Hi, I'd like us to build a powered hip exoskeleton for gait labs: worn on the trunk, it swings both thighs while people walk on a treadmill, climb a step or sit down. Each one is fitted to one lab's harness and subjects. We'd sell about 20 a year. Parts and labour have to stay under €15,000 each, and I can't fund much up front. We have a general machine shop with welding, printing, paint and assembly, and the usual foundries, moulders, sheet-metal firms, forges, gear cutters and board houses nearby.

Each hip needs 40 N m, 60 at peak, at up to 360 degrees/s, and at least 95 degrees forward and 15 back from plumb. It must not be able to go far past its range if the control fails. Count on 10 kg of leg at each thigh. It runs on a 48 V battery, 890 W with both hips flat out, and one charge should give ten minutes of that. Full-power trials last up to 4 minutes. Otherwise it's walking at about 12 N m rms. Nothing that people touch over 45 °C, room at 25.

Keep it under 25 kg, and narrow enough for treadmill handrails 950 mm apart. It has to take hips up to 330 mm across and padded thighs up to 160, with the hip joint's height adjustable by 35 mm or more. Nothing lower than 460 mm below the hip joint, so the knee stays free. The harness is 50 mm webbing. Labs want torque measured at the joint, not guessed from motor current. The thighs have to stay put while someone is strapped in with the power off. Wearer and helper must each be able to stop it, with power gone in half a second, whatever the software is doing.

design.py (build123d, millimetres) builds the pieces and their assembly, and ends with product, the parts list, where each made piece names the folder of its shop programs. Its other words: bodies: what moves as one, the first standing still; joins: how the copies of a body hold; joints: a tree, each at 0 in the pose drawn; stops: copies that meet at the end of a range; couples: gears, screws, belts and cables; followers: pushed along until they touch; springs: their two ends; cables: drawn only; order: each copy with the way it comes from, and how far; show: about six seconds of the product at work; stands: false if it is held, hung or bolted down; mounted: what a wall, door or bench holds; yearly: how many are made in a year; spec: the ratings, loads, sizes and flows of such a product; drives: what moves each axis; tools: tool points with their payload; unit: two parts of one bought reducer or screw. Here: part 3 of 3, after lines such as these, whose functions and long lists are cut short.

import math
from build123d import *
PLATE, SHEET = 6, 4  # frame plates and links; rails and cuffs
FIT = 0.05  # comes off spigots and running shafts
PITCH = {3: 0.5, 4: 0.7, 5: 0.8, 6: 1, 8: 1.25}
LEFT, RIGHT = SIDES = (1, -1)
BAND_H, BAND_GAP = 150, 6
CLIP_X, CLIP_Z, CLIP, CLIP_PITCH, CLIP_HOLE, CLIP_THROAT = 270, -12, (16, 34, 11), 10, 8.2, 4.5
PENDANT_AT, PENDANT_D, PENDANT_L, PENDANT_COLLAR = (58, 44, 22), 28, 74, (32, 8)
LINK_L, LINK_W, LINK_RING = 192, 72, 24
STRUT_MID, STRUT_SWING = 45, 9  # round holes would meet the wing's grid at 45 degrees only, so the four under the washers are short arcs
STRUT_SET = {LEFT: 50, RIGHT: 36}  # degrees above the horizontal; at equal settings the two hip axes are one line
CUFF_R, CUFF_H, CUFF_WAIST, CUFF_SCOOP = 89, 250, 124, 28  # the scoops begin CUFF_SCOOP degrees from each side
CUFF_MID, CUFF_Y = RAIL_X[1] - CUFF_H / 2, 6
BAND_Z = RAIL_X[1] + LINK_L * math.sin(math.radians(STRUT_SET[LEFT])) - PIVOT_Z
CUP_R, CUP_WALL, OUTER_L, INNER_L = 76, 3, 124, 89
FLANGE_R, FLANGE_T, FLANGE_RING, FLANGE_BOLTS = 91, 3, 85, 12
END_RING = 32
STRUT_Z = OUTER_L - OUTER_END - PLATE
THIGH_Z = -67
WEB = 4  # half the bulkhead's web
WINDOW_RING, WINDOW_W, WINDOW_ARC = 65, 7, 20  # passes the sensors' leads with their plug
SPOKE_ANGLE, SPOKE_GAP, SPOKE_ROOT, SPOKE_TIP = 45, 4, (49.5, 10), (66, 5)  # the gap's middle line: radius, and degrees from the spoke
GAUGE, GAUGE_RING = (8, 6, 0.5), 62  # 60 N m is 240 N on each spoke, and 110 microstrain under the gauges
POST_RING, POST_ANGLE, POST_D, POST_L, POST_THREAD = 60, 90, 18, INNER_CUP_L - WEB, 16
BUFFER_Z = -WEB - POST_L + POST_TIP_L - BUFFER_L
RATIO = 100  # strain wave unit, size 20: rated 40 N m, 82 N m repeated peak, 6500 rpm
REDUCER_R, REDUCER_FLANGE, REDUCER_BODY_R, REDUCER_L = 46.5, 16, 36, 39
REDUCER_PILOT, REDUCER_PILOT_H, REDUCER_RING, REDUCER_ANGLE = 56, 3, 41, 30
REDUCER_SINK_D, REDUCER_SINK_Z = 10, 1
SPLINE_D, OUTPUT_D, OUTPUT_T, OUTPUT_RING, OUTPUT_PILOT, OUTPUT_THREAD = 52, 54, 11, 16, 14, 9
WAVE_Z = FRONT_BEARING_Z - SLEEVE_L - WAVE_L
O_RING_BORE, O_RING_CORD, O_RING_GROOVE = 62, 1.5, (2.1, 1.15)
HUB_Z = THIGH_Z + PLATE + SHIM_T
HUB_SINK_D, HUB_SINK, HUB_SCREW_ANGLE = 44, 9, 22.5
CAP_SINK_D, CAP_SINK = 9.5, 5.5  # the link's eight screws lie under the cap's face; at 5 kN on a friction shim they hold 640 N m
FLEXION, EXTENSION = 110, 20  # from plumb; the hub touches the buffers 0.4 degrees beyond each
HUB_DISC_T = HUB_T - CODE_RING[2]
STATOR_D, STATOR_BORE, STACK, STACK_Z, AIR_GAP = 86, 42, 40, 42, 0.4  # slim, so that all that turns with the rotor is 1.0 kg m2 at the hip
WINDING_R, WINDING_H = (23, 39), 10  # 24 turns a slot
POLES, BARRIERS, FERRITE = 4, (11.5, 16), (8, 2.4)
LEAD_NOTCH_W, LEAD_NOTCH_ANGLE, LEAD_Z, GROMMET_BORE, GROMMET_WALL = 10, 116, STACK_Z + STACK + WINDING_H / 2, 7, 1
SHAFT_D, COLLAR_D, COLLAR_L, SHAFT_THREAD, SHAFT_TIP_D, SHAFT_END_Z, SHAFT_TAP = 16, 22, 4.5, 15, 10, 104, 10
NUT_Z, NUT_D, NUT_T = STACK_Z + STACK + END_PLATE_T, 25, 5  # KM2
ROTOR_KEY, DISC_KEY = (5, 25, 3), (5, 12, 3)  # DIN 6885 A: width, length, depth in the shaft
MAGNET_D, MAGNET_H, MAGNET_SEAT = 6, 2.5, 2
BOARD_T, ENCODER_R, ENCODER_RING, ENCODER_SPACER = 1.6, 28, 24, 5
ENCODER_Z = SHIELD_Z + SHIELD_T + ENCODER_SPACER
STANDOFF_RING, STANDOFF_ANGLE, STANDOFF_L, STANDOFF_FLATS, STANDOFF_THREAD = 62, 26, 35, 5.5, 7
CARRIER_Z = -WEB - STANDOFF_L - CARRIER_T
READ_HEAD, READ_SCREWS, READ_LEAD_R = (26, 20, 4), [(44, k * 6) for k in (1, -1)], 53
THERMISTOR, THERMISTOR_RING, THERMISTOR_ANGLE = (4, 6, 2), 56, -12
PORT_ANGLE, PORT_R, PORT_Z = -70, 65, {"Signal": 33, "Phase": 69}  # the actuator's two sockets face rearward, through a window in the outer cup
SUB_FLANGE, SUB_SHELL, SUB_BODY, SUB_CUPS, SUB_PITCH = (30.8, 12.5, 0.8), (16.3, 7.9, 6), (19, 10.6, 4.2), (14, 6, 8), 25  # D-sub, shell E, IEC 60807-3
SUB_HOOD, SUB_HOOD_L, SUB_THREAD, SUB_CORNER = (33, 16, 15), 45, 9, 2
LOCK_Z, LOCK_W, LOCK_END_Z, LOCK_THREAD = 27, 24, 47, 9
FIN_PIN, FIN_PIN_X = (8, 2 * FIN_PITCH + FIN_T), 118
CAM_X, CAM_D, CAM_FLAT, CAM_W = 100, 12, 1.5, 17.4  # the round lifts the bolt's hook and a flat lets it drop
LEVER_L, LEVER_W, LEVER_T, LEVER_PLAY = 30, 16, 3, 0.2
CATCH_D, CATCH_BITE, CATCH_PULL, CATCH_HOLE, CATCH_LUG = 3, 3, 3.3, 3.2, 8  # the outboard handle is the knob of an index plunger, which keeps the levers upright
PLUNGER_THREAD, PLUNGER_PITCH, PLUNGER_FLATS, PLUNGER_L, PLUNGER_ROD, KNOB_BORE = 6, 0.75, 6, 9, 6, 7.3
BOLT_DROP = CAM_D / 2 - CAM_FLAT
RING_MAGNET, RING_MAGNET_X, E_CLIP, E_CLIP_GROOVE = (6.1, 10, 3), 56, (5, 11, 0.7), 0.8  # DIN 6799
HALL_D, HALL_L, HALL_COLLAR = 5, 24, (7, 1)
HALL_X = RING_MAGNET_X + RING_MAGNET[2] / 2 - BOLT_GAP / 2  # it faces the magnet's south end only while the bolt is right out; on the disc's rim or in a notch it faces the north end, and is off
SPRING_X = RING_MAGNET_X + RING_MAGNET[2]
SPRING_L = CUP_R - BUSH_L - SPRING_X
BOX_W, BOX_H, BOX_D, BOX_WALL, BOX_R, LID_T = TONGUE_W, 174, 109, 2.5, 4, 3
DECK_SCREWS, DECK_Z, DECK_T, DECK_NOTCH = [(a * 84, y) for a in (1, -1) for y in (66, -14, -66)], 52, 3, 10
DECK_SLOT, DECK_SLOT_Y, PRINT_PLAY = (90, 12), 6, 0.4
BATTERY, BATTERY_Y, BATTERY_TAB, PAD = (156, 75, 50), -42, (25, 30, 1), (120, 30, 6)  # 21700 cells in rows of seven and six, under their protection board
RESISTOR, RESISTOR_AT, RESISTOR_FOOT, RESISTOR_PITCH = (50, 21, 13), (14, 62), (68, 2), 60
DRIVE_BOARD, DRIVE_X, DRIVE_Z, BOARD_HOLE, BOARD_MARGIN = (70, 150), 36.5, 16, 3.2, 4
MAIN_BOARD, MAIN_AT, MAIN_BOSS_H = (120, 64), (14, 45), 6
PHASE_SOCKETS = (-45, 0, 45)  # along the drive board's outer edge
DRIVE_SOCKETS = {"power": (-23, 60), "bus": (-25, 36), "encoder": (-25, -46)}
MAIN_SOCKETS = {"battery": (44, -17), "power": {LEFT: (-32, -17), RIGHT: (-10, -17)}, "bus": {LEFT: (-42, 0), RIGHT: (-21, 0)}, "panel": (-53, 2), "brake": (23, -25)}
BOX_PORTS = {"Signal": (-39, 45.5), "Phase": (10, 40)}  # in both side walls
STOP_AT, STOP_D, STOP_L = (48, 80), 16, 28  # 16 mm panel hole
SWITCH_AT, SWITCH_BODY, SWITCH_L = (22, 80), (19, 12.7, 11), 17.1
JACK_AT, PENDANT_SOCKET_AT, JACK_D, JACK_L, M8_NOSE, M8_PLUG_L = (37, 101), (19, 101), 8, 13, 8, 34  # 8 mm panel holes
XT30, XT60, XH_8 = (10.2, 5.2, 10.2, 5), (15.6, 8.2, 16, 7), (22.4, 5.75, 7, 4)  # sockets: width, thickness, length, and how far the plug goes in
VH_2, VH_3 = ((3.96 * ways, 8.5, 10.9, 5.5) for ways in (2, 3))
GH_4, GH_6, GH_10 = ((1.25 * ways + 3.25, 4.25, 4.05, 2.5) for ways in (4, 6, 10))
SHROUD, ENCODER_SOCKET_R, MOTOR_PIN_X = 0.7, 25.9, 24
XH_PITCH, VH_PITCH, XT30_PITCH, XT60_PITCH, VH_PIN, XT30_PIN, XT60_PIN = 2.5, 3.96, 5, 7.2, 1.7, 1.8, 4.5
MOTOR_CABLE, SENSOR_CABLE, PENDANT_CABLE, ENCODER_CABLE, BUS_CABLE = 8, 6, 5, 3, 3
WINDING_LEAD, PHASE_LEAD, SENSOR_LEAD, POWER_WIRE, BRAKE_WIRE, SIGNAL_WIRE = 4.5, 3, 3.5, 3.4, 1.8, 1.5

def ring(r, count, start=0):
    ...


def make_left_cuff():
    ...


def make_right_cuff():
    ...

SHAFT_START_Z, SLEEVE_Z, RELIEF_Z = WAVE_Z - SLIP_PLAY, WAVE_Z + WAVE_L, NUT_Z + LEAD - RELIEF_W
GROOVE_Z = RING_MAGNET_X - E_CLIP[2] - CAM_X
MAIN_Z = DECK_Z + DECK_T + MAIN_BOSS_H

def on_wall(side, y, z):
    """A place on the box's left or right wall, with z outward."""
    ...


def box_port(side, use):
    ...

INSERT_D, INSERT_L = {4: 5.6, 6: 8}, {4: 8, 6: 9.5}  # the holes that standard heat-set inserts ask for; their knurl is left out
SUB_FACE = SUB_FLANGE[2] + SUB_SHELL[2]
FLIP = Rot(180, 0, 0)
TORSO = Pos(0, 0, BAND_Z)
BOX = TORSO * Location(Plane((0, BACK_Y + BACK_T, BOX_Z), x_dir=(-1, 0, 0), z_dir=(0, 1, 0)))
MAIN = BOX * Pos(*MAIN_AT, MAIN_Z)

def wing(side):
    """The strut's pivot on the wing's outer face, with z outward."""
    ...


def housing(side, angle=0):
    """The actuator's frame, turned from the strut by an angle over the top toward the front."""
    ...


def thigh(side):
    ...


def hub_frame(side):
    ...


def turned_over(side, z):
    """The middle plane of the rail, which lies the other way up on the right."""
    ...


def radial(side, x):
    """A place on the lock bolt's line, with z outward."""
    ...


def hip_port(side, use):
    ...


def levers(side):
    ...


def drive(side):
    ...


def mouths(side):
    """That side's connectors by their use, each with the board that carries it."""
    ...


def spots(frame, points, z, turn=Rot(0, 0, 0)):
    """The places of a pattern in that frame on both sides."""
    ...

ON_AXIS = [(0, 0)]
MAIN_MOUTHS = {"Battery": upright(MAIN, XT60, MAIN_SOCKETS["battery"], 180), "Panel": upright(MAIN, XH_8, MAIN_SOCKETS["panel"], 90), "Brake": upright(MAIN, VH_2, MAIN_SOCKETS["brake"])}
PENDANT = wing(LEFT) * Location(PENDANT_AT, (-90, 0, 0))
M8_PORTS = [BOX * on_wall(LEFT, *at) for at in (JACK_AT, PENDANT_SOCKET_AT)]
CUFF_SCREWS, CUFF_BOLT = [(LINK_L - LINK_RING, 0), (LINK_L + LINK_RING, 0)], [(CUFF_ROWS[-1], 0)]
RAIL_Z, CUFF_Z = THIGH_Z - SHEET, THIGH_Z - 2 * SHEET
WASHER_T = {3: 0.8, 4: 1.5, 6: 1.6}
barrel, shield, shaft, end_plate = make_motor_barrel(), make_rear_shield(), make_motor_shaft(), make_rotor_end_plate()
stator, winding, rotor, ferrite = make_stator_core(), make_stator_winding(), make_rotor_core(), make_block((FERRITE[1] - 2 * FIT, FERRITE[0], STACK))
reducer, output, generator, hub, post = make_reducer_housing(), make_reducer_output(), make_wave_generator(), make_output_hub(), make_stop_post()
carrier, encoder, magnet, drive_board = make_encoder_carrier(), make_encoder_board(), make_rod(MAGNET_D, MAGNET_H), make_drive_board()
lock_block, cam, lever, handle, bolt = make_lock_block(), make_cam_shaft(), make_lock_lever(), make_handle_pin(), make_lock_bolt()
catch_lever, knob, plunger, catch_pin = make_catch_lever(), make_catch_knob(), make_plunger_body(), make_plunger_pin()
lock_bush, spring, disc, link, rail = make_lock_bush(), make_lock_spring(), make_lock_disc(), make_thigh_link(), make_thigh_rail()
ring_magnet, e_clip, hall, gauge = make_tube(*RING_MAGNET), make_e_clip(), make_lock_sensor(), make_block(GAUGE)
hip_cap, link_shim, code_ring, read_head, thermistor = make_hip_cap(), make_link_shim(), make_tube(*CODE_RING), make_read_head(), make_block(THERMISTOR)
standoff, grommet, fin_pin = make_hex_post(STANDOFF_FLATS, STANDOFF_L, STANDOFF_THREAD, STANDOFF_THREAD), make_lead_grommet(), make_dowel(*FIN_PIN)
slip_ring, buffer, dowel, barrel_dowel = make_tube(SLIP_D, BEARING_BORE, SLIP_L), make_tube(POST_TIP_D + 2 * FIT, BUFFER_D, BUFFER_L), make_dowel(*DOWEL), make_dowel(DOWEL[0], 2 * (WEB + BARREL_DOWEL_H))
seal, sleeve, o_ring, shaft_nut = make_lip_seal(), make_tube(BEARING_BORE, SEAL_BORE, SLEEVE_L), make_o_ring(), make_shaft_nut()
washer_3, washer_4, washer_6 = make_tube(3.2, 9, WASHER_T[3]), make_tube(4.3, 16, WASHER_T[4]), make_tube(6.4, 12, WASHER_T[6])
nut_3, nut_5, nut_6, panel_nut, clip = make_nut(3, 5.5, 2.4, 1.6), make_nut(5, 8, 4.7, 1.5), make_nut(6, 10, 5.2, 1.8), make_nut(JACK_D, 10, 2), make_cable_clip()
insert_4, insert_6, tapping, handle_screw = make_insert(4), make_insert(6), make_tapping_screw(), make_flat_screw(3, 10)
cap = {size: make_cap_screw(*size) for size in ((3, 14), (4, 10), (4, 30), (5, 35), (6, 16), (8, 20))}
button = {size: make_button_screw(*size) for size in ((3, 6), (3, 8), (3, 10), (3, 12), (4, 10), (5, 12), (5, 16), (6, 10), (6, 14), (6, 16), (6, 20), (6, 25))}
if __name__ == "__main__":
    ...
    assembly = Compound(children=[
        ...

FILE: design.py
        *[housing(side) * at * end_plate for side in SIDES for at in (Pos(0, 0, STACK_Z) * FLIP, Pos(0, 0, STACK_Z + STACK))],  # Rotor end plate
        *[at * rotor for at in spots(housing, ON_AXIS, STACK_Z)],  # Rotor core
        *[housing(side, 45 + 360 * k / POLES) * Pos(r, 0, STACK_Z) * ferrite for side in SIDES for k in range(POLES) for r in BARRIERS],  # Rotor magnet
        *[at * shaft_nut for at in spots(housing, ON_AXIS, NUT_Z)],  # Shaft nut
        *[at * magnet for at in spots(housing, ON_AXIS, SHAFT_END_Z - MAGNET_SEAT)],  # Rotor encoder magnet
        *[at * generator for at in spots(housing, ON_AXIS, WAVE_Z)],  # Wave generator
        *[at * washer_4 for at in spots(housing, ON_AXIS, SHAFT_START_Z, FLIP)],  # Shaft washer
        *[at * cap[4, 10] for at in spots(housing, ON_AXIS, SHAFT_START_Z - WASHER_T[4], FLIP)],  # Shaft screw
        *[at * o_ring for at in spots(housing, ON_AXIS, -WEB - O_RING_GROOVE[1] / 2)],  # O-ring
        *[at * reducer for at in spots(housing, ON_AXIS, -WEB)],  # Reducer housing
        *[at * button[5, 16] for at in spots(housing, ring(REDUCER_RING, 6, REDUCER_ANGLE), REDUCER_SINK_Z)],  # Reducer screw
        *[at * post for at in spots(housing, ring(POST_RING, 2, POST_ANGLE), -WEB)],  # Stop post
        *[at * buffer for at in spots(housing, ring(POST_RING, 2, POST_ANGLE), BUFFER_Z)],  # Stop buffer
        *[at * cap[8, 20] for at in spots(housing, ring(POST_RING, 2, POST_ANGLE), WEB)],  # Post screw
        *[at * output for at in spots(hub_frame, ON_AXIS, -WEB - REDUCER_L)],  # Reducer output
        *[at * hub for at in spots(hub_frame, ON_AXIS, HUB_Z)],  # Output hub
        *[at * cap[6, 16] for at in spots(hub_frame, ring(OUTPUT_RING, 8, HUB_SCREW_ANGLE), HUB_Z + HUB_SINK, FLIP)],  # Hub screw
        *[at * code_ring for at in spots(hub_frame, ON_AXIS, HUB_Z + HUB_DISC_T)],  # Output encoder magnet
        *[at * link_shim for at in spots(hub_frame, ON_AXIS, THIGH_Z + PLATE)],  # Link shim
        *[at * link for at in spots(thigh, ON_AXIS, THIGH_Z)],  # Thigh link
        *[housing(side, -90) * Pos(0, 0, THIGH_Z) * FLIP * hip_cap for side in SIDES],  # Hip cap
        *[at * cap[5, 35] for at in spots(hub_frame, ring(END_RING, 8), CAP_SINK - INNER_L, FLIP)],  # Link screw
        *[turned_over(side, RAIL_Z + SHEET / 2) * rail for side in SIDES],  # Thigh rail
        *[thigh(side) * Pos(LINK_L, -side * LINK_RING, RAIL_Z) * FLIP * button[6, 10] for side in SIDES],  # Rail screw
        Pos((thigh(LEFT) * Pos(CUFF_MID, CUFF_Y, CUFF_Z - CUFF_R)).position) * make_left_cuff(),  # Left cuff-1
        Pos((thigh(RIGHT) * Pos(CUFF_MID, -CUFF_Y, CUFF_Z - CUFF_R)).position) * make_right_cuff(),  # Right cuff-1
        *[at * button[6, 14] for at in spots(thigh, CUFF_SCREWS, CUFF_Z, FLIP)],  # Cuff screw
        *[at * button[6, 16] for at in spots(thigh, CUFF_BOLT, CUFF_Z, FLIP)],  # Cuff bolt
        *[at * nut_6 for at in spots(thigh, CUFF_BOLT, THIGH_Z)],  # Cuff nut
        *[at * lock_block for at in spots(housing, [(CAM_X, 0)], LOCK_Z)],  # Lock block
        *[at * fin_pin for at in spots(housing, [(FIN_PIN_X, 0)], LOCK_Z - FIN_PIN[1] / 2)],  # Fin pin
        *[radial(side, CUP_R) * lock_bush for side in SIDES],  # Lock bush
        *[radial(side, SPRING_X) * spring for side in SIDES],  # Lock spring
        *[radial(side, CAM_X) * bolt for side in SIDES],  # Lock bolt
        *[radial(side, RING_MAGNET_X) * ring_magnet for side in SIDES],  # Lock magnet
        *[radial(side, CAM_X + GROOVE_Z) * e_clip for side in SIDES],  # Lock clip
        *[at * hall for at in spots(housing, [(HALL_X, 0)], -WEB)],  # Lock sensor
        *[housing(side, -LEAD_NOTCH_ANGLE) * grommet for side in SIDES],  # Lead grommet
        *[at * cam for at in spots(housing, [(CAM_X, 0)], LOCK_Z)],  # Cam shaft
        *[levers(side)[0] * catch_lever for side in SIDES],  # Catch lever
        *[levers(side)[1] * lever for side in SIDES],  # Lock lever
        *[at * Pos(0, 0, LEVER_T) * washer_3 for side in SIDES for at in levers(side)],  # Lever washer
        *[at * Pos(0, 0, LEVER_T + WASHER_T[3]) * button[3, 6] for side in SIDES for at in levers(side)],  # Lever screw
        *[levers(side)[0] * Pos(LEVER_L, 0, LEVER_T) * plunger for side in SIDES],  # Catch plunger
        *[levers(side)[0] * Pos(LEVER_L, 0, LEVER_T) * catch_pin for side in SIDES],  # Catch pin
        *[levers(side)[0] * Pos(LEVER_L, 0, LEVER_T + LEVER_PLAY) * knob for side in SIDES],  # Catch knob
        *[levers(side)[1] * Pos(LEVER_L, 0, LEVER_T) * handle for side in SIDES],  # Handle pin
        *[levers(side)[1] * Pos(LEVER_L, 0, 0) * FLIP * handle_screw for side in SIDES],  # Handle screw
    ])


# ================================================================ product
NAME = {LEFT: "left", RIGHT: "right"}
GREY, YELLOW, STRAW, GREEN, PINK = "#c7c7c7 paint", "#ffeb48 paint", "#fff788 paint", "#eeff98 paint", "#ff86f8 paint"
BLACK, NYLON = "blackened steel", "#c7c7c7 plastic"
HALVES = ("socket", "plug")
CONNECTORS = {"Motor": ("JST VH, three poles, 10 A", "white", 1.2), "Brake": ("JST VH, two poles, 10 A", "white", 0.8), "Power": ("XT30UPB, 15 A", "yellow", 1.5), "Battery": ("XT60, 30 A", "yellow", 4),
              "Panel": ("JST XH, eight poles, 3 A", "white", 1), "Bus": ("JST GH, four poles, upright", "white", 0.1), "Sensor": ("JST GH, ten poles, upright", "white", 0.2),
              "Encoder": ("JST GH, ten poles, side entry", "white", 0.2), "Gauge": ("JST GH, six poles, side entry", "white", 0.1)}
SUBS = {"Phase": "D-sub DE-9, turned contacts, 7.5 A", "Signal": "D-sub DE-15, high density"}
POLARITY = ((1, "red plastic"), (-1, "black plastic"))
AL_5052, AL_6061, AL_7075, ALLOY_STEEL = "aluminium 5052-H32", "aluminium 6061-T6", "aluminium 7075-T6", "alloy steel 42CrMo4"
REDUCER = "strain wave reducer, size 20, 100:1, 40 N m rated, with crossed-roller output bearing"
MOTOR = "frameless motor 86 x 40, nine phases, 36 slots, four poles with flux barriers, 48 V, 9.2 A from the supply, 4 A a phase, 0.6 N m at 6000 rpm, with thermistor"
PLUNGER = "miniature index plunger M6 x 0.75, pin 3, stroke 3.3, spring 3 to 8 N, with M3 rod for a knob"


def made(name, material, finish):
    return {name: {"folder": name.lower().replace(" ", "_"), "material": material, "finish": finish}}


def standard(size, *names):
    return {name: {"bought": size, "finish": BLACK} for name in names}


def unit(bought, finish, material, grams, **more):
    return {"bought": bought, "finish": finish, "material": material, "grams": grams, **more}


def thread(d, pitch, start, end, male=False, at=(0, 0)):
    return {"male": male, "d": d, "pitch": pitch, "from": [*at, start], "to": [*at, end]}


# copies on each side, by the body that carries them
ON_ACTUATOR = {"Strut": 1, "Strut screw": 7, "Socket bracket": 1, "Socket bracket screw": 2, "Socket foot screw": 2, "Inner cup": 1, "Flange bolt": FLANGE_BOLTS - 1, "Flange nut": FLANGE_BOLTS - 1, "Lock screw": 1,
               "Bulkhead": 1, "Flange dowel": 2, "Barrel dowel": 1, "Strain gauge": 2, "Case thermistor": 1, "Lip seal": 1, "Bearing outer ring": 2, "Bearing retainer": 1, "Retainer screw": 4,
               "Motor barrel": 1, "Barrel screw": 6, "Lead grommet": 1, "Stator core": 1, "Stator winding": 1, "Wave spring": 1, "Rear shield": 1, "Shield screw": 4,
               "Encoder spacer": 4, "Encoder board": 1, "Encoder socket": 2, "Encoder plug": 2, "Gauge socket": 1, "Gauge plug": 1, "Rotor encoder screw": 4,
               "Read head": 1, "Output encoder screw": 2, "Encoder carrier": 1, "Carrier standoff": 2, "Carrier screw": 2, "O-ring": 1,
               "Reducer housing": 1, "Reducer screw": 6, "Stop post": 2, "Stop buffer": 2, "Post screw": 2, "Lock block": 1, "Fin pin": 1, "Lock bush": 1, "Lock spring": 1, "Lock sensor": 1}
ON_ROTOR = {"Motor shaft": 1, "Bearing inner ring": 2, "Seal sleeve": 1, "Slip ring": 1, "Disc key": 1, "Rotor key": 1, "Lock disc": 1, "Rotor end plate": 2, "Rotor core": 1,
            "Rotor magnet": POLES * len(BARRIERS), "Shaft nut": 1, "Rotor encoder magnet": 1, "Wave generator": 1, "Shaft washer": 1, "Shaft screw": 1}
ON_HUB = {"Reducer output": 1, "Output hub": 1, "Hub screw": 8, "Output encoder magnet": 1, "Link shim": 1, "Hip cap": 1, "Link screw": 8}
ON_THIGH = {"Thigh link": 1, "Thigh rail": 1, "Rail screw": 1, "Cuff screw": 2, "Cuff bolt": 1, "Cuff nut": 1}
ON_LEVERS = {"Cam shaft": 1, "Catch lever": 1, "Lock lever": 1, "Lever washer": 2, "Lever screw": 2, "Catch plunger": 1, "Handle pin": 1, "Handle screw": 1}
ON_CATCH, ON_BOLT = {"Catch pin": 1, "Catch knob": 1}, {"Lock bolt": 1, "Lock magnet": 1, "Lock clip": 1}
ON_TORSO = {"Waist plate": 1, "Side bracket": 1, "Bracket screw": 3, "Band spacer": 4, "Band bolt": 4, "Cable clip": 1, "Box insert": 2, "Box screw": 2,
            "Drive board": 1, "Drive board screw": 4, "Deck screw": 3, "Main board screw": 2, "Lid insert": 2, "Lid screw": 2, "Resistor screw": 1, "Resistor nut": 1, "Cradle bolt": 1, "Cradle nut": 1,
            "Pivot bush": 1, "Pivot bolt": 1, "Pivot nut": 1, "Friction shim": 1, "Clamp washer": 4, "Clamp bolt": 4, "Nut washer": 4, "Clamp nut": 4}
COUNT = {**ON_ACTUATOR, **ON_ROTOR, **ON_HUB, **ON_THIGH, **ON_LEVERS, **ON_CATCH, **ON_BOLT, **ON_TORSO, **{f"{use} {half}": len(places) for use, places in mouths(LEFT).items() for half in HALVES},
         **{f"{use} {half}": 2 for use in SUBS for half in HALVES}, "Jack post": 8, "Jack nut": 8}
CUFF, OUTER_CUP = {LEFT: "Left cuff-1", RIGHT: "Right cuff-1"}, {LEFT: "Outer cup-1", RIGHT: "Right outer cup-1"}
AT_HIP, AT_BOX = 0, 1


def of(side, *names):
    """The copies of these pieces on that side."""
    return [f"{name}-{SIDES.index(side) * COUNT[name] + k + 1}" for name in names for k in range(COUNT[name])]


def both(*names):
    return of(LEFT, *names) + of(RIGHT, *names)


def subs(side, end, half):
    """The D-sub sockets or plugs at that end of the side's two cables."""
    return [of(side, f"{use} {half}")[end] for use in SUBS]


def jacks(side, end, name):
    return [copy for k, copy in enumerate(of(side, name)) if k // 2 % 2 == end]


def connectors(side, board, half):
    """The sockets or the plugs on that board, each with its mouth."""
    return {copy: at for use, places in mouths(side).items() for copy, (on, at) in zip(of(side, f"{use} {half}"), places) if on == board}


def point(frame, x=0, y=0, z=0):
    return [round(v, 3) for v in (frame * Pos(x, y, z)).position]


def way(frame, x=0, y=0, z=0):
    return [round(v, 5) for v in (frame * Pos(x, y, z)).position - frame.position]


def put(copies, direction=None, travel=40):
    return {"put": copies, "from": direction, "travel": travel} if direction else {"put": copies}


def settings(side):
    """How far the strut can be set each way; the link is set by as much on its hub, which keeps the stops at the same angles from plumb."""
    return [STRUT_MID + k * STRUT_SWING - STRUT_SET[side] for k in (-1, 1)]


def joints(side):
    name = NAME[side]
    return [
        {"name": f"{name} strut", "type": "hinge", "on": "torso", "moves": f"{name} actuator", "at": point(wing(side), z=PLATE / 2), "axis": [1, 0, 0],
         "range": settings(side), "holds_by": of(side, "Friction shim", "Strut")},
        {"name": f"{name} hip", "type": "hinge", "on": f"{name} actuator", "moves": f"{name} hub", "at": point(housing(side), z=-WEB - REDUCER_L), "axis": [-1, 0, 0], "range": [-EXTENSION, FLEXION]},
        {"name": f"{name} link", "type": "hinge", "on": f"{name} hub", "moves": f"{name} thigh", "at": point(housing(side), z=THIGH_Z + PLATE / 2), "axis": [-1, 0, 0],
         "range": settings(side), "holds_by": of(side, "Link shim", "Thigh link")},
        {"name": f"{name} motor", "type": "hinge", "on": f"{name} actuator", "moves": f"{name} rotor", "at": point(housing(side), z=STACK_Z), "axis": [-1, 0, 0]},
        {"name": f"{name} lock", "type": "hinge", "on": f"{name} actuator", "moves": f"{name} levers", "at": point(housing(side), CAM_X, 0, LOCK_Z), "axis": [1, 0, 0],
         "range": [-LOCK_THROW, LOCK_THROW], "after": {f"{name} catch": CATCH_PULL}, "holds_by": of(side, "Catch pin", "Lock block")},
        {"name": f"{name} catch", "type": "slide", "on": f"{name} levers", "moves": f"{name} knob", "at": point(levers(side)[0], LEVER_L, 0, LEVER_T), "axis": [side, 0, 0], "range": [0, CATCH_PULL]},
        {"name": f"{name} lock bolt", "type": "slide", "on": f"{name} actuator", "moves": f"{name} bolt", "at": point(radial(side, CUP_R)), "axis": way(housing(side), x=-1), "range": [0, BOLT_DROP]},
    ]


def joins(side):
    shaft, (front_inner, rear_inner) = of(side, "Motor shaft")[0], of(side, "Bearing inner ring")
    boards = dict(zip(("main", "drive", "rotor"), ["Main board-1", *of(side, "Drive board", "Encoder board")]))
    return [
        [*of(side, "Cable clip", "Waist plate"), "glue"], [*of(side, "Case thermistor", "Bulkhead"), "glue"], [*of(side, "Stator core", "Motor barrel"), "glue"],
        [*of(side, "Lip seal", "Bulkhead"), "press"], [front_inner, shaft, "press"], [rear_inner, shaft, "press"], [*of(side, "Seal sleeve"), shaft, "press"],
        [*of(side, "Slip ring"), shaft, "press"], [*of(side, "Slip ring", "Wave generator"), "press"], [*of(side, "Fin pin", "Lock block"), "press"], [*of(side, "Lock sensor", "Bulkhead"), "glue"],
        *([dowel, *of(side, "Bulkhead"), "press"] for dowel in of(side, "Flange dowel", "Barrel dowel")), *([gauge, *of(side, "Bulkhead"), "glue"] for gauge in of(side, "Strain gauge")),
        *([buffer, post, "glue"] for buffer, post in zip(of(side, "Stop buffer"), of(side, "Stop post"))),
        [*of(side, "Rotor encoder magnet"), shaft, "glue"], [*of(side, "Output encoder magnet", "Output hub"), "glue"],
        *([magnet, *of(side, "Rotor core"), "glue"] for magnet in of(side, "Rotor magnet")),
        *([socket, copy, "solder"] for board, copy in boards.items() for socket in connectors(side, board, "socket")),
        *([insert, "Box-1", "press"] for insert in of(side, "Box insert", "Lid insert")),  # knurled, and set hot
    ]


CLIP_Y = PLATE + CLIP[2] / 2


def cable(d, finish, *corners):
    """A cable along straight runs between (body, point) corners, bent at each to a little over three diameters."""
    points = [Vector(p) for _, p in corners]
    runs = [(b - a).normalized() for a, b in zip(points, points[1:])]
    through = [(corners[0][0], points[0], runs[0])]
    for (body, _), corner, before, after in zip(corners[1:], points[1:], runs, runs[1:]):
        tangent = 3.2 * d * math.tan(math.radians(before.get_angle(after)) / 2)
        through += [(body, corner - before * tangent, before), (body, corner + after * tangent, after)][:1 + (tangent > FIT)]
    through.append((corners[-1][0], points[-1], runs[-1]))
    return {"d": d, "finish": finish, "through": [[body, [round(v, 2) for v in p], [round(v, 4) for v in run]] for body, p, run in through]}


def on_torso(frame, *points):
    return [("torso", point(frame, *p)) for p in points]


def pair(d, spread, corners):
    """A red and a black wire side by side."""
    return [cable(d, finish, *((body, Vector(p) + Vector(spread) * k) for body, p in corners)) for k, finish in POLARITY]


def along_band(side, row):
    """The corner just inboard of the clip behind the band."""
    return on_torso(TORSO, (side * (CLIP_X - 25), CLIP_Y, CLIP_Z + CLIP_PITCH * (row - 1)))


def rising(start, row):
    """Corners from a place below the band up to that row of the clip."""
    x, _, z = start
    return on_torso(TORSO, (x, CLIP_Y, z - BAND_Z), (x, CLIP_Y, CLIP_Z + CLIP_PITCH * (row - 1)))


def hip_cable(side, use, d, row):
    """From the actuator's plug rearward, in a loop up to the back of the band, along it through the clip, and to the box's plug."""
    start, out = Vector(point(hip_port(side, use), z=SUB_HOOD_L)), Vector(way(hip_port(side, use), z=1))
    body, below_band = f"{NAME[side]} actuator", (start.X, CLIP_Y, BAND_Z - BAND_H / 2 - 10)
    return cable(d, "black rubber", (body, start), (body, start + out * 4 * d), *rising(below_band, row), *along_band(side, row), *on_torso(BOX * box_port(side, use), (0, 0, SUB_HOOD_L + 30), (0, 0, SUB_HOOD_L)))


def actuator_leads(side):
    def inside(*places):
        return [(f"{NAME[side]} actuator", point(housing(side, angle), r, 0, z)) for r, angle, z in places]

    def gauge_lead(spoke, lane):
        """Up beside the motor, and round the encoder board."""
        turn = (gauge_socket - spoke + 180) % 360 - 180
        steps, step = round(abs(turn) / 45), math.copysign(45, turn)
        over = [(lane, spoke + step * (k + 0.4), top_z) for k in range(steps)]
        return cable(SIGNAL_WIRE, "white plastic", *inside((GAUGE_RING, spoke, WEB + GAUGE[2]), (GAUGE_RING, spoke, top_z), *over, (44, gauge_socket, plug_z), (ENCODER_SOCKET_R, gauge_socket, plug_z)))

    def through_window(d, finish, lane, *start):
        """From the reducer's side through the bulkhead, past the lock, and up to one plug on the encoder board; the three leads lie side by side."""
        at = WINDOW_ARC / 2 + 2.5 * (lane - 1)
        return cable(d, finish, *inside(*start, (WINDOW_RING, at, start[-1][2] + 12 * (d > SIGNAL_WIRE)), (WINDOW_RING, at, 8), (WINDOW_RING, at + 10, LOCK_Z - 1.5 * lane), (WINDOW_RING + 3, at + 42, 55 - 3 * lane),
                                        (WINDOW_RING - 5, 90 + 3 * lane, 85 - 3 * lane), (WINDOW_RING - 5, 90 + 3 * lane, plug_z), (ENCODER_SOCKET_R, 90 + 7 * lane, plug_z)))

    plug_z, top_z = ENCODER_Z - GH_10[1] / 2, STRUT_Z - 2.5
    cups_r, exit_angle, gauge_socket = PORT_R - SUB_BODY[2] - 2.5, -LEAD_NOTCH_ANGLE, 90 + 90 * side
    return [
        # The leads from the motor reach the sockets in slack bows, which put no torque on the spokes.
        cable(WINDING_LEAD, "black plastic", *inside((WINDING_R[1], exit_angle, LEAD_Z + 1), (65, exit_angle, LEAD_Z + 1), (65, exit_angle, 52), (cups_r, PORT_ANGLE - 3, PORT_Z["Phase"] - 2))),
        cable(SIGNAL_WIRE, "white plastic", *inside((WINDING_R[1], exit_angle, LEAD_Z - 2.3), (55, exit_angle, LEAD_Z - 2.3), (55, exit_angle, PORT_Z["Signal"] + 4), (cups_r, PORT_ANGLE - 3, PORT_Z["Signal"] + 4))),
        cable(SENSOR_LEAD, "grey plastic", *inside((ENCODER_SOCKET_R, -90, plug_z), (38, -90, plug_z), (64, -132, plug_z), (64, -132, PORT_Z["Signal"] - 2), (cups_r, PORT_ANGLE - 3, PORT_Z["Signal"] - 2))),
        through_window(ENCODER_CABLE, "grey plastic", 1, (READ_LEAD_R, 0, CARRIER_Z), (READ_LEAD_R, 0, -28)),
        through_window(SIGNAL_WIRE, "white plastic", 0, (HALL_X, 0, -WEB - HALL_COLLAR[1]), (HALL_X, 0, -12)),
        through_window(SIGNAL_WIRE, "white plastic", -1, (THERMISTOR_RING, THERMISTOR_ANGLE, -WEB - THERMISTOR[2]), (THERMISTOR_RING, THERMISTOR_ANGLE, -15)),
        *(gauge_lead(SPOKE_ANGLE + turn, lane) for turn, lane in ((0, 38), (180, 41))),
    ]

def box_leads(side):
    def from_port(use, spread, at, plug_h):
        """From the back of a wall socket down into a plug on the drive."""
        above = on_torso(drive(side), (*at, BOX_PORTS[use][1] - DRIVE_Z), (*at, plug_h))
        return on_torso(BOX * box_port(side, use), (spread, 0, -SUB_CUPS[2]), (spread, 0, -SUB_CUPS[2] - 8)) + above

    def down_to_drive(name, plug_h, level, pole=0):
        (x, y), (drive_x, drive_y), slot_y, arch = MAIN_SOCKETS[name][side], DRIVE_SOCKETS[name], DECK_SLOT_Y - MAIN_AT[1], 30
        return (on_torso(MAIN, (x - pole, y, plug_h), (x - pole, y, arch), (x - pole, slot_y, arch), (x - pole, slot_y, level - MAIN_Z))
                + on_torso(drive(side), (drive_x + pole, drive_y, level - DRIVE_Z), (drive_x + pole, drive_y, plug_h)))

    return [
        *(cable(PHASE_LEAD, "black plastic", *from_port("Phase", 4 * (1 - k), (MOTOR_PIN_X, y), BOARD_T + VH_3[2])) for k, y in enumerate(PHASE_SOCKETS)),
        cable(SENSOR_LEAD, "grey plastic", *from_port("Signal", 0, DRIVE_SOCKETS["encoder"], BOARD_T + GH_10[2])),
        *(cable(POWER_WIRE, finish, *down_to_drive("power", BOARD_T + XT30[2], DECK_Z - 6 + 2 * k, k * XT30_PITCH / 2)) for k, finish in POLARITY),
        cable(BUS_CABLE, "grey plastic", *down_to_drive("bus", BOARD_T + GH_4[2], DECK_Z - 14)),
    ]


def harness(side):
    return [hip_cable(side, "Signal", SENSOR_CABLE, 0), hip_cable(side, "Phase", MOTOR_CABLE, 1), *actuator_leads(side), *box_leads(side)]


def pendant_cable():  # a coiled lead, drawn without its coils
    end = on_torso(PENDANT, (0, 0, -PENDANT_L), (0, 0, -PENDANT_L - 45))
    _, (x, y, z) = end[1]
    return cable(PENDANT_CABLE, "black rubber", *end, *rising((x - 42, y, z), 2), *along_band(LEFT, 2), *on_torso(M8_PORTS[1], (0, 0, M8_PLUG_L + 25), (0, 0, M8_PLUG_L)))


def panel_wires():
    """Switch, pendant, charge jack and stop button, each to two neighbouring poles."""
    (x, y), wires = MAIN_SOCKETS["panel"], []
    for k, (at, depth) in enumerate(((SWITCH_AT, SWITCH_L), (PENDANT_SOCKET_AT, JACK_L), (JACK_AT, JACK_L), (STOP_AT, STOP_L))):
        poles = (x, y + 2 * XH_PITCH * (k - 1.5))
        start = on_torso(BOX * on_wall(LEFT, *at), (0, 0, -depth), (0, 0, -depth - 8))
        wires += pair(SIGNAL_WIRE, (0, 0, XH_PITCH / 2), start + on_torso(MAIN, (*poles, at[1] - MAIN_Z), (*poles, BOARD_T + XH_8[2])))
    return wires


def brake_wires():
    (x, y), level = RESISTOR_AT, BOX_D - RESISTOR[2]
    start = on_torso(BOX, (x + RESISTOR[0] / 2, y, level + 3), (x + RESISTOR_FOOT[0] / 2 + 8, y, level + 3), (x + RESISTOR_FOOT[0] / 2 + 8, y, level - 10))
    return pair(BRAKE_WIRE, (1.4, 0, 1.4), start + on_torso(MAIN, (*MAIN_SOCKETS["brake"], level - 10 - MAIN_Z), (*MAIN_SOCKETS["brake"], BOARD_T + VH_2[2])))


def battery_wires():
    x, y = MAIN_SOCKETS["battery"]
    return pair(POWER_WIRE, (XT60_PITCH / 2, 0, 0), on_torso(MAIN, (x, BATTERY_Y + BATTERY[1] / 2 - MAIN_AT[1], 34), (x, y, 34), (x, y, BOARD_T + XT60[2])))


def group(name, *steps):
    return {"group": name, "steps": list(steps)}


def fitted(copy, board, sides, face, *more):
    """A board with its sockets soldered on."""
    return group(copy, put([copy]), put([*(socket for side in sides for socket in connectors(side, board, "socket")), *more], face, 20))


def plugged(side, board, travel):
    return [put([plug], way(at, z=1), travel) for plug, at in connectors(side, board, "plug").items()]


def panel_sockets(side, end, out, back):
    return [put(subs(side, end, "socket"), out, 20), put(jacks(side, end, "Jack post"), out, 20), put(jacks(side, end, "Jack nut"), back, 12)]


def torso_order():
    front, rear, left, right = [0, -1, 0], [0, 1, 0], [1, 0, 0], [-1, 0, 0]
    return [
        put(["Back plate-1"]),
        group("box", put(["Box-1"]), put(both("Box insert"), front), put(both("Lid insert"), rear), *panel_sockets(LEFT, AT_BOX, left, right), *panel_sockets(RIGHT, AT_BOX, right, left),
              put(["Stop button-1", "Main switch-1", "Charge jack-1", "Pendant socket-1"], left), put(["Stop button nut-1", "Panel nut-1", "Panel nut-2"], right, 28)),
        put(["@box"], rear), put(both("Box screw"), front), put(both("Band spacer"), front),
        *(step for side in SIDES for step in (
            group(f"{NAME[side]} band", put(of(side, "Waist plate")), put(of(side, "Side bracket"), front), put(of(side, "Bracket screw", "Cable clip"), rear)),
            put([f"@{NAME[side]} band"], front))),
        put(both("Band bolt"), front), put(["Pendant cradle-1"], left), put(both("Cradle bolt"), right), put(both("Cradle nut"), left),
        *(step for side, board in zip(SIDES, both("Drive board")) for step in (
            fitted(board, "drive", [side], rear), {"put": [f"@{board}"], "path": [[0, 22, 0], [-10 * side, 0, 0], [0, 90, 0]]},
            put(of(side, "Drive board screw"), rear, 110), {"put": list(connectors(side, "drive", "plug")), "path": [[0, 12, 0], [-5 * side, 0, 0], [0, 90, 0]]})),
        put(["Deck-1"], rear, 70), put(both("Deck screw"), rear, 70),
        fitted("Main board-1", "main", SIDES, rear, *(f"{use} socket-1" for use in MAIN_MOUTHS)), put(["@Main board-1"], rear, 70), put(both("Main board screw"), rear, 70), put(["Battery-1"], rear, 70),
        *plugged(LEFT, "main", 6), *plugged(RIGHT, "main", 6), put([f"{use} plug-1" for use in MAIN_MOUTHS], rear, 10),
        group("lid", put(["Lid-1"]), put(["Battery pad-1", "Brake resistor-1"], front), put(both("Resistor screw"), rear), put(both("Resistor nut"), front)), put(["@lid"], rear), put(both("Lid screw"), rear),
        put(["Stop pendant-1"], [0, 0, 1], 90), put(["Pendant plug-1"], left, 15),
    ]


def hip_order(side):
    def on(*names):
        return of(side, *names)

    name, out, inward = NAME[side], [side, 0, 0], [-side, 0, 0]
    up_strut, down_strut, to_port, from_port = (way(housing(side, angle), x=k) for angle in (0, PORT_ANGLE) for k in (1, -1))
    (front_inner, rear_inner), (front_outer, rear_outer) = on("Bearing inner ring"), on("Bearing outer ring")
    (rotor_board,), (front_plate, rear_plate) = on("Encoder board"), on("Rotor end plate")
    (catch_washer, lever_washer), (catch_screw, lever_screw) = on("Lever washer"), on("Lever screw")
    return [
        group(f"{name} hub", put(on("Output hub")), put(on("Output encoder magnet"), out)),
        group(f"{name} reducer", put(on("Reducer housing", "Reducer output")), put(on("O-ring"), out)),
        fitted(rotor_board, "rotor", [side], inward),
        group(f"{name} output encoder", put(on("Encoder carrier")), put(on("Read head"), inward), put(on("Output encoder screw"), out)),
        group(f"{name} rotor", put(on("Rotor core")), put(on("Rotor magnet"), out)),
        group(f"{name} sockets", put(on("Socket bracket")), *panel_sockets(side, AT_HIP, to_port, from_port)),
        group(f"{name} stator", put(on("Motor barrel")), put(on("Stator core", "Stator winding"), out, 80), put(on("Lead grommet"), out, 20)),
        group(f"{name} shield", put(on("Rear shield")), put(on("Wave spring"), inward)),
        group(f"{name} outer cup", put([OUTER_CUP[side]]), put(on("Strut"), up_strut, 130), put(on("Strut screw"), out)),
        group(f"{name} catch lever", put(on("Catch lever")), put(on("Catch plunger", "Catch pin"), out), put(on("Catch knob"), out)),
        group(f"{name} lever", put(on("Lock lever")), put(on("Handle pin"), inward), put(on("Handle screw"), out)),
        group(f"{name} lock", put(on("Lock block")), put(on("Fin pin"), out), put(on("Lock bolt"), down_strut), put(on("Cam shaft"), out),
              *(put([copy], down_strut, 70) for copy in on("Lock bush", "Lock spring", "Lock magnet")), put(on("Lock clip"), out, 15),
              *(put([copy], out) for copy in (f"@{name} catch lever", catch_washer, catch_screw)), *(put([copy], inward) for copy in (f"@{name} lever", lever_washer, lever_screw))),
        # The drive is built on its bulkhead and run on the bench; cups, link and cap go on last, and come off without opening the gear.
        group(f"{name} actuator", put(on("Bulkhead")), put(on("Flange dowel", "Barrel dowel", "Strain gauge"), out), put(on("Lip seal"), inward), put([front_inner, front_outer], out),
              put(on("Bearing retainer"), out), put(on("Retainer screw"), out), put(on("Motor shaft"), out, 60), put(on("Seal sleeve"), inward), put(on("Slip ring"), inward), put(on("Wave generator"), inward),
              put(on("Shaft washer"), inward), put(on("Shaft screw"), inward), put([f"@{name} reducer"], inward), put(on("Reducer screw"), out),
              put(on("Disc key"), up_strut, 20), put(on("Lock disc"), out, 90), put([front_plate], out, 70), put(on("Rotor key"), up_strut, 20), put([f"@{name} rotor"], out, 70),
              put([rear_plate], out), put(on("Shaft nut"), out), put([rear_inner, rear_outer], out), put(on("Rotor encoder magnet"), out),
              put([f"@{name} stator"], out, 110), put(on("Barrel screw"), inward), put([f"@{name} sockets"], to_port), put(on("Socket foot screw"), inward), put([f"@{name} shield"], out), put(on("Shield screw"), out),
              put(on("Encoder spacer"), out), put([f"@{rotor_board}"], out), put(on("Rotor encoder screw"), out),
              put(on("Stop post"), inward), put(on("Post screw"), out, 110), put(on("Stop buffer"), inward), put(on("Lock sensor", "Case thermistor", "Carrier standoff"), inward),
              put([f"@{name} output encoder"], inward), put([f"@{name} hub"], inward), put(on("Hub screw"), inward), put(on("Carrier screw"), inward), *plugged(side, "rotor", 8),
              put([f"@{name} outer cup"], out, 120), put(on("Socket bracket screw"), to_port), put(on("Inner cup"), inward, 80),
              put([f"@{name} lock"], up_strut, 70), put(on("Lock screw"), inward, 100), put(on("Flange bolt"), out, 130),
              *({"put": [nut], "path": [[-10 * side, 0, 0], way(housing(side, 360 * k / FLANGE_BOLTS), x=30)]} for k, nut in enumerate(on("Flange nut"), 1)),
              put(on("Link shim"), inward), put(on("Thigh link"), inward), put(on("Hip cap"), inward), put(on("Link screw"), inward),
              put(on("Thigh rail"), inward, 20), put(on("Rail screw"), inward), put([CUFF[side]], inward, 20), put(on("Cuff screw", "Cuff bolt"), inward), put(on("Cuff nut"), out)),
        put(on("Pivot bush"), out), put(on("Pivot bolt"), out), put(on("Pivot nut"), inward),
        put(on("Friction shim"), out), put([f"@{name} actuator"], out, 15), put(on("Clamp washer"), out), put(on("Clamp bolt"), out), put(on("Nut washer"), inward), put(on("Clamp nut"), inward),
        put(subs(side, AT_HIP, "plug"), to_port, 20), put(subs(side, AT_BOX, "plug"), out, 20),
    ]


LOCK_THROW = 91

product = {
    "name": "Powered hip exoskeleton",
    "yearly": 20,
    "pieces": {
        **made("Back plate", AL_7075, GREY), **made("Waist plate", AL_6061, GREY), **made("Side bracket", AL_6061, GREY),
        **made("Strut", AL_7075, YELLOW), **made("Pivot bush", "stainless steel 303", "stainless steel"), **made("Thigh link", AL_7075, YELLOW),
        **made("Thigh rail", AL_6061, GREY), **made("Left cuff", AL_5052, GREY), **made("Right cuff", AL_5052, GREY),
        **made("Outer cup", AL_6061, STRAW), **made("Right outer cup", AL_6061, STRAW), **made("Inner cup", AL_6061, GREEN), **made("Bulkhead", AL_6061, "black anodised aluminium"),
        **made("Bearing retainer", AL_6061, "aluminium"), **made("Socket bracket", AL_6061, "aluminium"), **made("Hip cap", AL_6061, GREEN),
        **made("Motor barrel", AL_6061, "aluminium"), **made("Rear shield", AL_6061, "aluminium"), **made("Motor shaft", "stainless steel 303", "stainless steel"),
        **made("Rotor end plate", AL_6061, "aluminium"), **made("Output hub", AL_7075, "aluminium"), **made("Stop post", AL_7075, "aluminium"),
        **made("Encoder carrier", AL_6061, "aluminium"), **made("Lock block", AL_6061, STRAW), **made("Cam shaft", ALLOY_STEEL, BLACK),
        **made("Lock lever", AL_6061, PINK), **made("Handle pin", AL_6061, PINK), **made("Lock bolt", ALLOY_STEEL, BLACK),
        **made("Catch lever", AL_6061, PINK), **made("Catch knob", AL_6061, PINK), **made("Pendant cradle", "PA12", NYLON),
        **made("Lock bush", "phosphor bronze", "bronze"), **made("Lock spring", "spring steel", "steel"), **made("Lock disc", ALLOY_STEEL, BLACK),
        **made("Box", "PA12", NYLON), **made("Lid", AL_5052, GREY), **made("Deck", "PA12", NYLON), **made("Battery pad", "foam", "black foam"),
        **made("Main board", "FR4", "green"), **made("Drive board", "FR4", "green"), **made("Encoder board", "FR4", "green"),
        "Stator core": unit(MOTOR, "steel", "electrical steel M270-35A", 890), "Stator winding": unit(MOTOR, "copper", "copper", 470),
        "Rotor core": unit(MOTOR, "steel", "electrical steel M270-35A", 260), "Rotor magnet": unit("ferrite block magnet 40 x 8 x 2.3, Y30", "dark grey", "ferrite", 3.6),
        "Reducer housing": unit(REDUCER, BLACK, "steel", 660, threads=[thread(5, 0.8, 0, -REDUCER_FLANGE, at=at) for at in ring(REDUCER_RING, 6, REDUCER_ANGLE)]),
        "Wave generator": unit(REDUCER, "steel", "steel", 110), "Slip ring": unit("tolerance ring 10.5 x 12 x 10, torque limiter, slips at 1.2 N m", "steel", "spring steel", 0.7),
        "Stop buffer": unit("polyurethane buffer bush 10 x 22 x 12, 90 Shore A", "red rubber", "rubber", 4.5),
        "Strain gauge": unit("foil strain gauge, shear half bridge 350 ohm, coated, with leads", "brown plastic", "plastic", 0.1),
        "Catch plunger": unit(PLUNGER, "stainless steel", "stainless steel", 2.5, threads=[thread(PLUNGER_THREAD, PLUNGER_PITCH, 0, -LEVER_T, male=True)]),
        "Catch pin": unit(PLUNGER, "stainless steel", "stainless steel", 1.2, threads=[thread(3, 0.5, PLUNGER_L, PLUNGER_L + PLUNGER_ROD, male=True)]),
        "Lock magnet": unit("ring magnet 6.1 x 10 x 3, NdFeB, magnetised along its axis, marked south face toward the clip", "chrome", "steel", 1.1), "Lock clip": {"bought": f"DIN6799 {E_CLIP[0]}"},
        "Lead grommet": unit("slit slide-in cable grommet for a notch of 10 x 15, bore 7", "black rubber", "rubber", 1),
        "Lock sensor": unit("unipolar Hall switch in a 5 x 24 sleeve with collar, end sensing, on at 6 mT of a south pole and off at 4, 3.3 V, with lead", "black plastic", "plastic", 1.5),
        "Case thermistor": unit("NTC thermistor 10 kohm in a flat case for bonding, with lead", "black plastic", "plastic", 0.3),
        "Read head": unit("read head of an off-axis absolute magnetic encoder, 14 bit, SPI, 3.3 V, gap 0.4 to 1, with lead", "black plastic", "plastic", 5,
                          threads=[thread(3, 0.5, 0, -READ_HEAD[2], at=at) for at in READ_SCREWS]),
        "Carrier standoff": unit("hexagon standoff M3 x 35, male and female", "steel", "steel", 7,
                                 threads=[thread(3, 0.5, 0, -STANDOFF_THREAD, male=True), thread(3, 0.5, STANDOFF_L, STANDOFF_L - STANDOFF_THREAD)]),
        "Flange dowel": {"bought": "ISO2338 3x6"}, "Barrel dowel": {"bought": "ISO2338 3x16"}, **standard("ISO2338 8x26", "Fin pin"),
        "Reducer output": unit(REDUCER, "steel", "steel", 210, threads=[thread(6, 1, 0, OUTPUT_THREAD, at=at) for at in ring(OUTPUT_RING, 8, HUB_SCREW_ANGLE)]),
        "Bearing inner ring": {"bought": "BEARING 6001"}, "Bearing outer ring": {"bought": "BEARING 6001"},
        "Wave spring": unit("bearing preload wave spring washer 21 x 27, 2.5 mm free, 60 N at 1 mm", "steel", "spring steel", 0.6, flexible=True),
        "Lip seal": unit("shaft seal 16 x 26 x 5 NBR", "black rubber", "rubber NBR", 2), "Seal sleeve": unit("hardened inner ring IR 12 x 16 x 13", "steel", "steel", 9),
        "O-ring": {"bought": f"ORING {O_RING_BORE}x{O_RING_CORD}"},
        "Shaft nut": unit("lock nut KM2, M15 x 1", "steel", "steel", 11, threads=[thread(SHAFT_THREAD, 1, 0, NUT_T)]),
        **{name: unit(f"parallel key DIN 6885 A {key[0]} x {key[0]} x {key[1]}", "steel", "steel", round(key[0] ** 2 * key[1] * 0.0075, 1))
           for name, key in (("Disc key", DISC_KEY), ("Rotor key", ROTOR_KEY))},
        "Rotor encoder magnet": unit("encoder magnet 6 x 2.5, magnetised across", "chrome", "steel", 0.5),
        "Output encoder magnet": unit("magnetic code ring 54 x 60 x 5, two nonius tracks on its rim, on a steel carrier", "dark grey", "steel", 17),
        "Shaft washer": unit("shaft end washer 4.3 x 16 x 1.5", BLACK, "steel", 2), "Lever washer": unit("large washer ISO 7093 3.2 x 9 x 0.8", BLACK, "steel", 0.4),
        "Friction shim": unit("friction shim 31 x 60 x 0.2, steel with diamond grit in nickel, friction 0.5 at least", "steel", "steel", 3),
        "Link shim": unit("friction shim 51 x 78 x 0.2, steel with diamond grit in nickel, friction 0.5 at least", "steel", "steel", 4),
        "Band spacer": unit("round spacer 6.4 x 14 x 12", "aluminium", "aluminium", 4), "Encoder spacer": unit("round spacer 3.2 x 6 x 5", "brass", "brass", 1),
        "Battery": unit("lithium-ion battery pack 13S1P 21700, 48 V 4.2 Ah 45 A, with protection and thermistor, XT60 lead and pull tab", "blue plastic", "plastic", 1050),
        "Stop button": unit("emergency stop button 16 mm, latching, one break contact 3 A", "red plastic", "plastic", 25, threads=[thread(STOP_D, 1, 0, -10, male=True)]),
        "Stop button nut": unit("panel nut M16 x 1", "black plastic", "plastic", 1, threads=[thread(STOP_D, 1, 0, 4)]),
        "Main switch": {"bought": "SWITCH rocker"},
        "Stop pendant": unit("hand-held emergency stop button, latching, one break contact 3 A, on a coiled lead that draws out to 1.2 m", "red plastic", "plastic", 90),
        "Pendant socket": unit("M8 panel socket, three poles, 4 A", "chrome", "brass", 6, threads=[thread(JACK_D, 1, 0, -8, male=True), thread(JACK_D, 1, M8_NOSE, 2, male=True)]),
        "Pendant plug": unit("M8 plug, three poles, 4 A", "black plastic", "plastic", 8, threads=[thread(JACK_D, 1, 3, M8_NOSE)]),
        "Charge jack": {"bought": "JACK 5.5x2.1"}, "Panel nut": unit("panel nut M8 x 1", "chrome", "brass", 0.7, threads=[thread(JACK_D, 1, 0, 2)]),
        "Brake resistor": unit("braking resistor 4.7 ohm 50 W in an aluminium case, with thermal fuse and leads", "aluminium", "aluminium", 40),
        **{f"{use} socket": unit(f"panel connector {kind}", "steel", "steel", 6) for use, kind in SUBS.items()},
        **{f"{use} plug": unit(f"cable connector {kind}, with hood, cable clamp and thumbscrews", "black plastic", "plastic", 24,
                               threads=[thread(3, 0.5, SUB_FACE, SUB_FACE - 4, True, (k * SUB_PITCH / 2, 0)) for k in (1, -1)]) for use, kind in SUBS.items()},
        "Jack post": unit("D-sub jack post M3, 6 high", "chrome", "brass", 1, threads=[thread(3, 0.5, 0, -SUB_THREAD, male=True), thread(3, 0.5, SUB_SHELL[2], 1)]),
        **{f"{use} {half}": unit(f"keyed connector pair {kind}", f"{colour} plastic", "plastic", grams) for use, (kind, colour, grams) in CONNECTORS.items() for half in HALVES},
        "Cable clip": unit("self-adhesive cable clip for three cables of 5 to 8 mm", "black plastic", "plastic", 3),
        **{name: unit(f"heat-set insert M{d} x {INSERT_L[d]} for a hole of {INSERT_D[d]}", "brass", "brass", grams, threads=[thread(d, PITCH[d], 0, -INSERT_L[d])]) for name, d, grams in (("Box insert", 6, 2.2), ("Lid insert", 4, 1))},
        # Every screw in a metal thread goes in with medium threadlocker, and so does the shaft nut; the other nuts lock themselves. The lid's screws go in dry; the link's, which the fitter slackens, have a nylon patch.
        **standard("ISO7380 M3x6", "Lever screw"), **standard("ISO7380 M3x8", "Retainer screw", "Output encoder screw"), **standard("ISO7380 M3x10", "Resistor screw", "Carrier screw"),
        **standard("ISO7380 M3x12", "Rotor encoder screw", "Shield screw"), **standard("ISO4762 M3x14", "Socket foot screw"),
        **standard("ISO7380 M4x10", "Lid screw", "Socket bracket screw"), **standard("ISO7380 M5x12", "Strut screw"), **standard("ISO7380 M5x16", "Bracket screw", "Flange bolt", "Lock screw", "Reducer screw"),
        **standard("ISO7380 M6x10", "Rail screw"), **standard("ISO7380 M6x14", "Cuff screw"), **standard("ISO7380 M6x16", "Box screw", "Pivot bolt", "Cuff bolt"),
        **standard("ISO7380 M6x25", "Band bolt", "Clamp bolt"), **standard("ISO4762 M4x10", "Shaft screw"), **standard("ISO4762 M5x35", "Link screw"), **standard("ISO7380 M6x20", "Cradle bolt"),
        **standard("ISO4762 M4x30", "Barrel screw"), **standard("ISO4762 M6x16", "Hub screw"), **standard("ISO4762 M8x20", "Post screw"), **standard("ISO10642 M3x10", "Handle screw"),
        **standard("TAPPING 2.9x9.5", "Drive board screw", "Deck screw", "Main board screw"), **standard("ISO7040 M5", "Flange nut"),
        **standard("ISO7040 M6", "Pivot nut", "Clamp nut", "Cuff nut", "Cradle nut"), **standard("ISO10511 M3", "Jack nut", "Resistor nut"), **standard("ISO7089 M6", "Clamp washer", "Nut washer"),
    },
    "bodies": {"torso": ["Back plate-1"], **{f"{NAME[side]} {body}": copies for side in SIDES for body, copies in (
        ("actuator", [*of(side, *ON_ACTUATOR), OUTER_CUP[side], *(copy for half in HALVES for copy in subs(side, AT_HIP, half)), *jacks(side, AT_HIP, "Jack post"), *jacks(side, AT_HIP, "Jack nut")]),
        ("rotor", of(side, *ON_ROTOR)), ("hub", of(side, *ON_HUB)), ("thigh", [*of(side, *ON_THIGH), CUFF[side]]), ("levers", of(side, *ON_LEVERS)), ("knob", of(side, *ON_CATCH)), ("bolt", of(side, *ON_BOLT)))}},
    "joins": [*joins(LEFT), *joins(RIGHT), *([f"{use} socket-1", "Main board-1", "solder"] for use in MAIN_MOUTHS), ["Battery pad-1", "Lid-1", "glue"], ["Stop pendant-1", "Pendant cradle-1", "rests"],
              ["Main switch-1", "Box-1", "press"]],  # the switch snaps in by its own clips
    "joints": joints(LEFT) + joints(RIGHT),
    "stops": [stop for side in SIDES for k, end in zip((-1, 1), settings(side)) for stop in (
        {"joint": f"{NAME[side]} strut", "at": end, "between": [*of(side, "Strut"), of(side, "Clamp bolt")[0]]},
        {"joint": f"{NAME[side]} link", "at": end, "between": [*of(side, "Thigh link"), of(side, "Link screw")[0]]},
        {"joint": f"{NAME[side]} lock", "at": k * LOCK_THROW, "between": of(side, "Lock lever", "Lock block")})],
    "couples": [{"follows": f"{NAME[side]} motor", "drive": f"{NAME[side]} hip", "ratio": -RATIO, "between": of(side, "Wave generator", "Reducer output"), "unit": True} for side in SIDES],
    "followers": [{"joint": f"{NAME[side]} lock bolt", "between": of(side, "Lock bolt", "Cam shaft"), "toward": 1} for side in SIDES],
    "springs": [{"copy": of(side, "Lock spring")[0], "from": [f"{NAME[side]} bolt", point(radial(side, SPRING_X))],
                 "to": [f"{NAME[side]} actuator", point(radial(side, SPRING_X + SPRING_L))]} for side in SIDES],
    # 0.6 N m (0.9 at peak) at 6000 rpm, through 100:1 at 70 per cent. These are the ratings of motor and gear, and the actuator's duty at them is short-time (S2, 5 minutes):
    # the smooth cups shed about 35 W at 41 C, which is some 15 N m rms at walking speed without a time limit.
    "drives": [{"joint": f"{NAME[side]} hip", "by": of(side, "Stator core", "Rotor core"), "rated": 40, "peak": 60, "speed": 360, "brake": False} for side in SIDES],
    "tools": [{"on": CUFF[side], "at": point(thigh(side), CUFF_MID, 0, CUFF_Z - CUFF_R), "payload_kg": 10} for side in SIDES],  # the wearer's leg, taken as one mass in the cuff
    # Supply rails
    #   48 V, 30 A: battery -> XT60 -> fuse -> MOSFET switch with soft start and a 36 A breaker -> an XT30 pair of 2.5 mm2 to each drive (9.2 A rated, 14 A peak).
    #   12 V, 0.5 A: on the main board from a 3 A fuse and the main switch, which so feeds the stop circuit; on each drive from its own 48 V, for the gate drivers.
    #   3.3 V, 0.15 A on each board, from its own regulator on 12 V; the actuator's sensors take theirs from the drive.
    #   Charging, 54.6 V 2 A: jack -> diode -> the 3 A fuse -> battery. A plugged-in charger holds the MOSFET switch open.
    #   Braking: above 57.7 V a chopper, which can live on the drives' bus and needs no program, puts 12 A into the resistor on the lid, by a VH plug.
    # Loads and inputs
    #   Each motor: three three-phase sets (4 A rated, 6 A peak), each from its own bridge on that side's drive board, by a VH plug and a 9 x 0.75 mm2 cable with a DE-9 plug at each end.
    #   Sensors: by a ten-core cable with a DE-15 plug at each end. The winding's thermistor and the lead to the rotor encoder's board are wired to its socket.
    #   Poles 1 to 9 run straight through from the drive board to that board; the winding's thermistor lies between their poles 10 (TEMP at the drive, ground at the actuator).
    #   That board carries the converter for the bulkhead's gauges, on which the torque loop closes. The output's read head, the lock's Hall switch and the case's thermistor share one plug on it.
    #   The drive runs only while the Hall switch says that the bolt is out, and cuts its current back from 41 C at the case.
    #   Drives: CAN and an enable line from the main board by a bus cable each. The inertial sensor is on the main board.
    #   Stop: the pendant and the box's button in series drop the enable line, and the drives brake. With no program taking part, the gate drivers go off after 0.15 s and the 48 V after 0.25 s.
    #   There is no fan and no electric brake; the lock is set by hand.
    "cables": [*harness(LEFT), *harness(RIGHT), pendant_cable(), *battery_wires(), *brake_wires(), *panel_wires()],
    # The leads inside go in with the stator, the boards and the sockets, and the cables outside with their plugs; they have no steps of their own
    "order": torso_order() + hip_order(LEFT) + hip_order(RIGHT),
    "show": [{"move": {f"{NAME[side]} {joint}": STRUT_MID - STRUT_SET[side] for side in SIDES for joint in ("strut", "link")}, "seconds": 0.8},
             *({"move": {"left hip": left, "right hip": right}, "seconds": 0.9} for left, right in ((30, -18), (-18, 30), (70, -10), (-10, 70), (95, 95), (0, 0)))],
    "stands": False,
    "mounted": ["Back plate-1"],  # the wearer carries it by straps through the plates' slots
    "spec": {
        "grams": 19400,
        "volts": 48,
        "watts": 890,  # both drives at their short-time rating
        "loads": [{"joint": f"{NAME[side]} hip", "newton_metres": 60} for side in SIDES],
    },
}
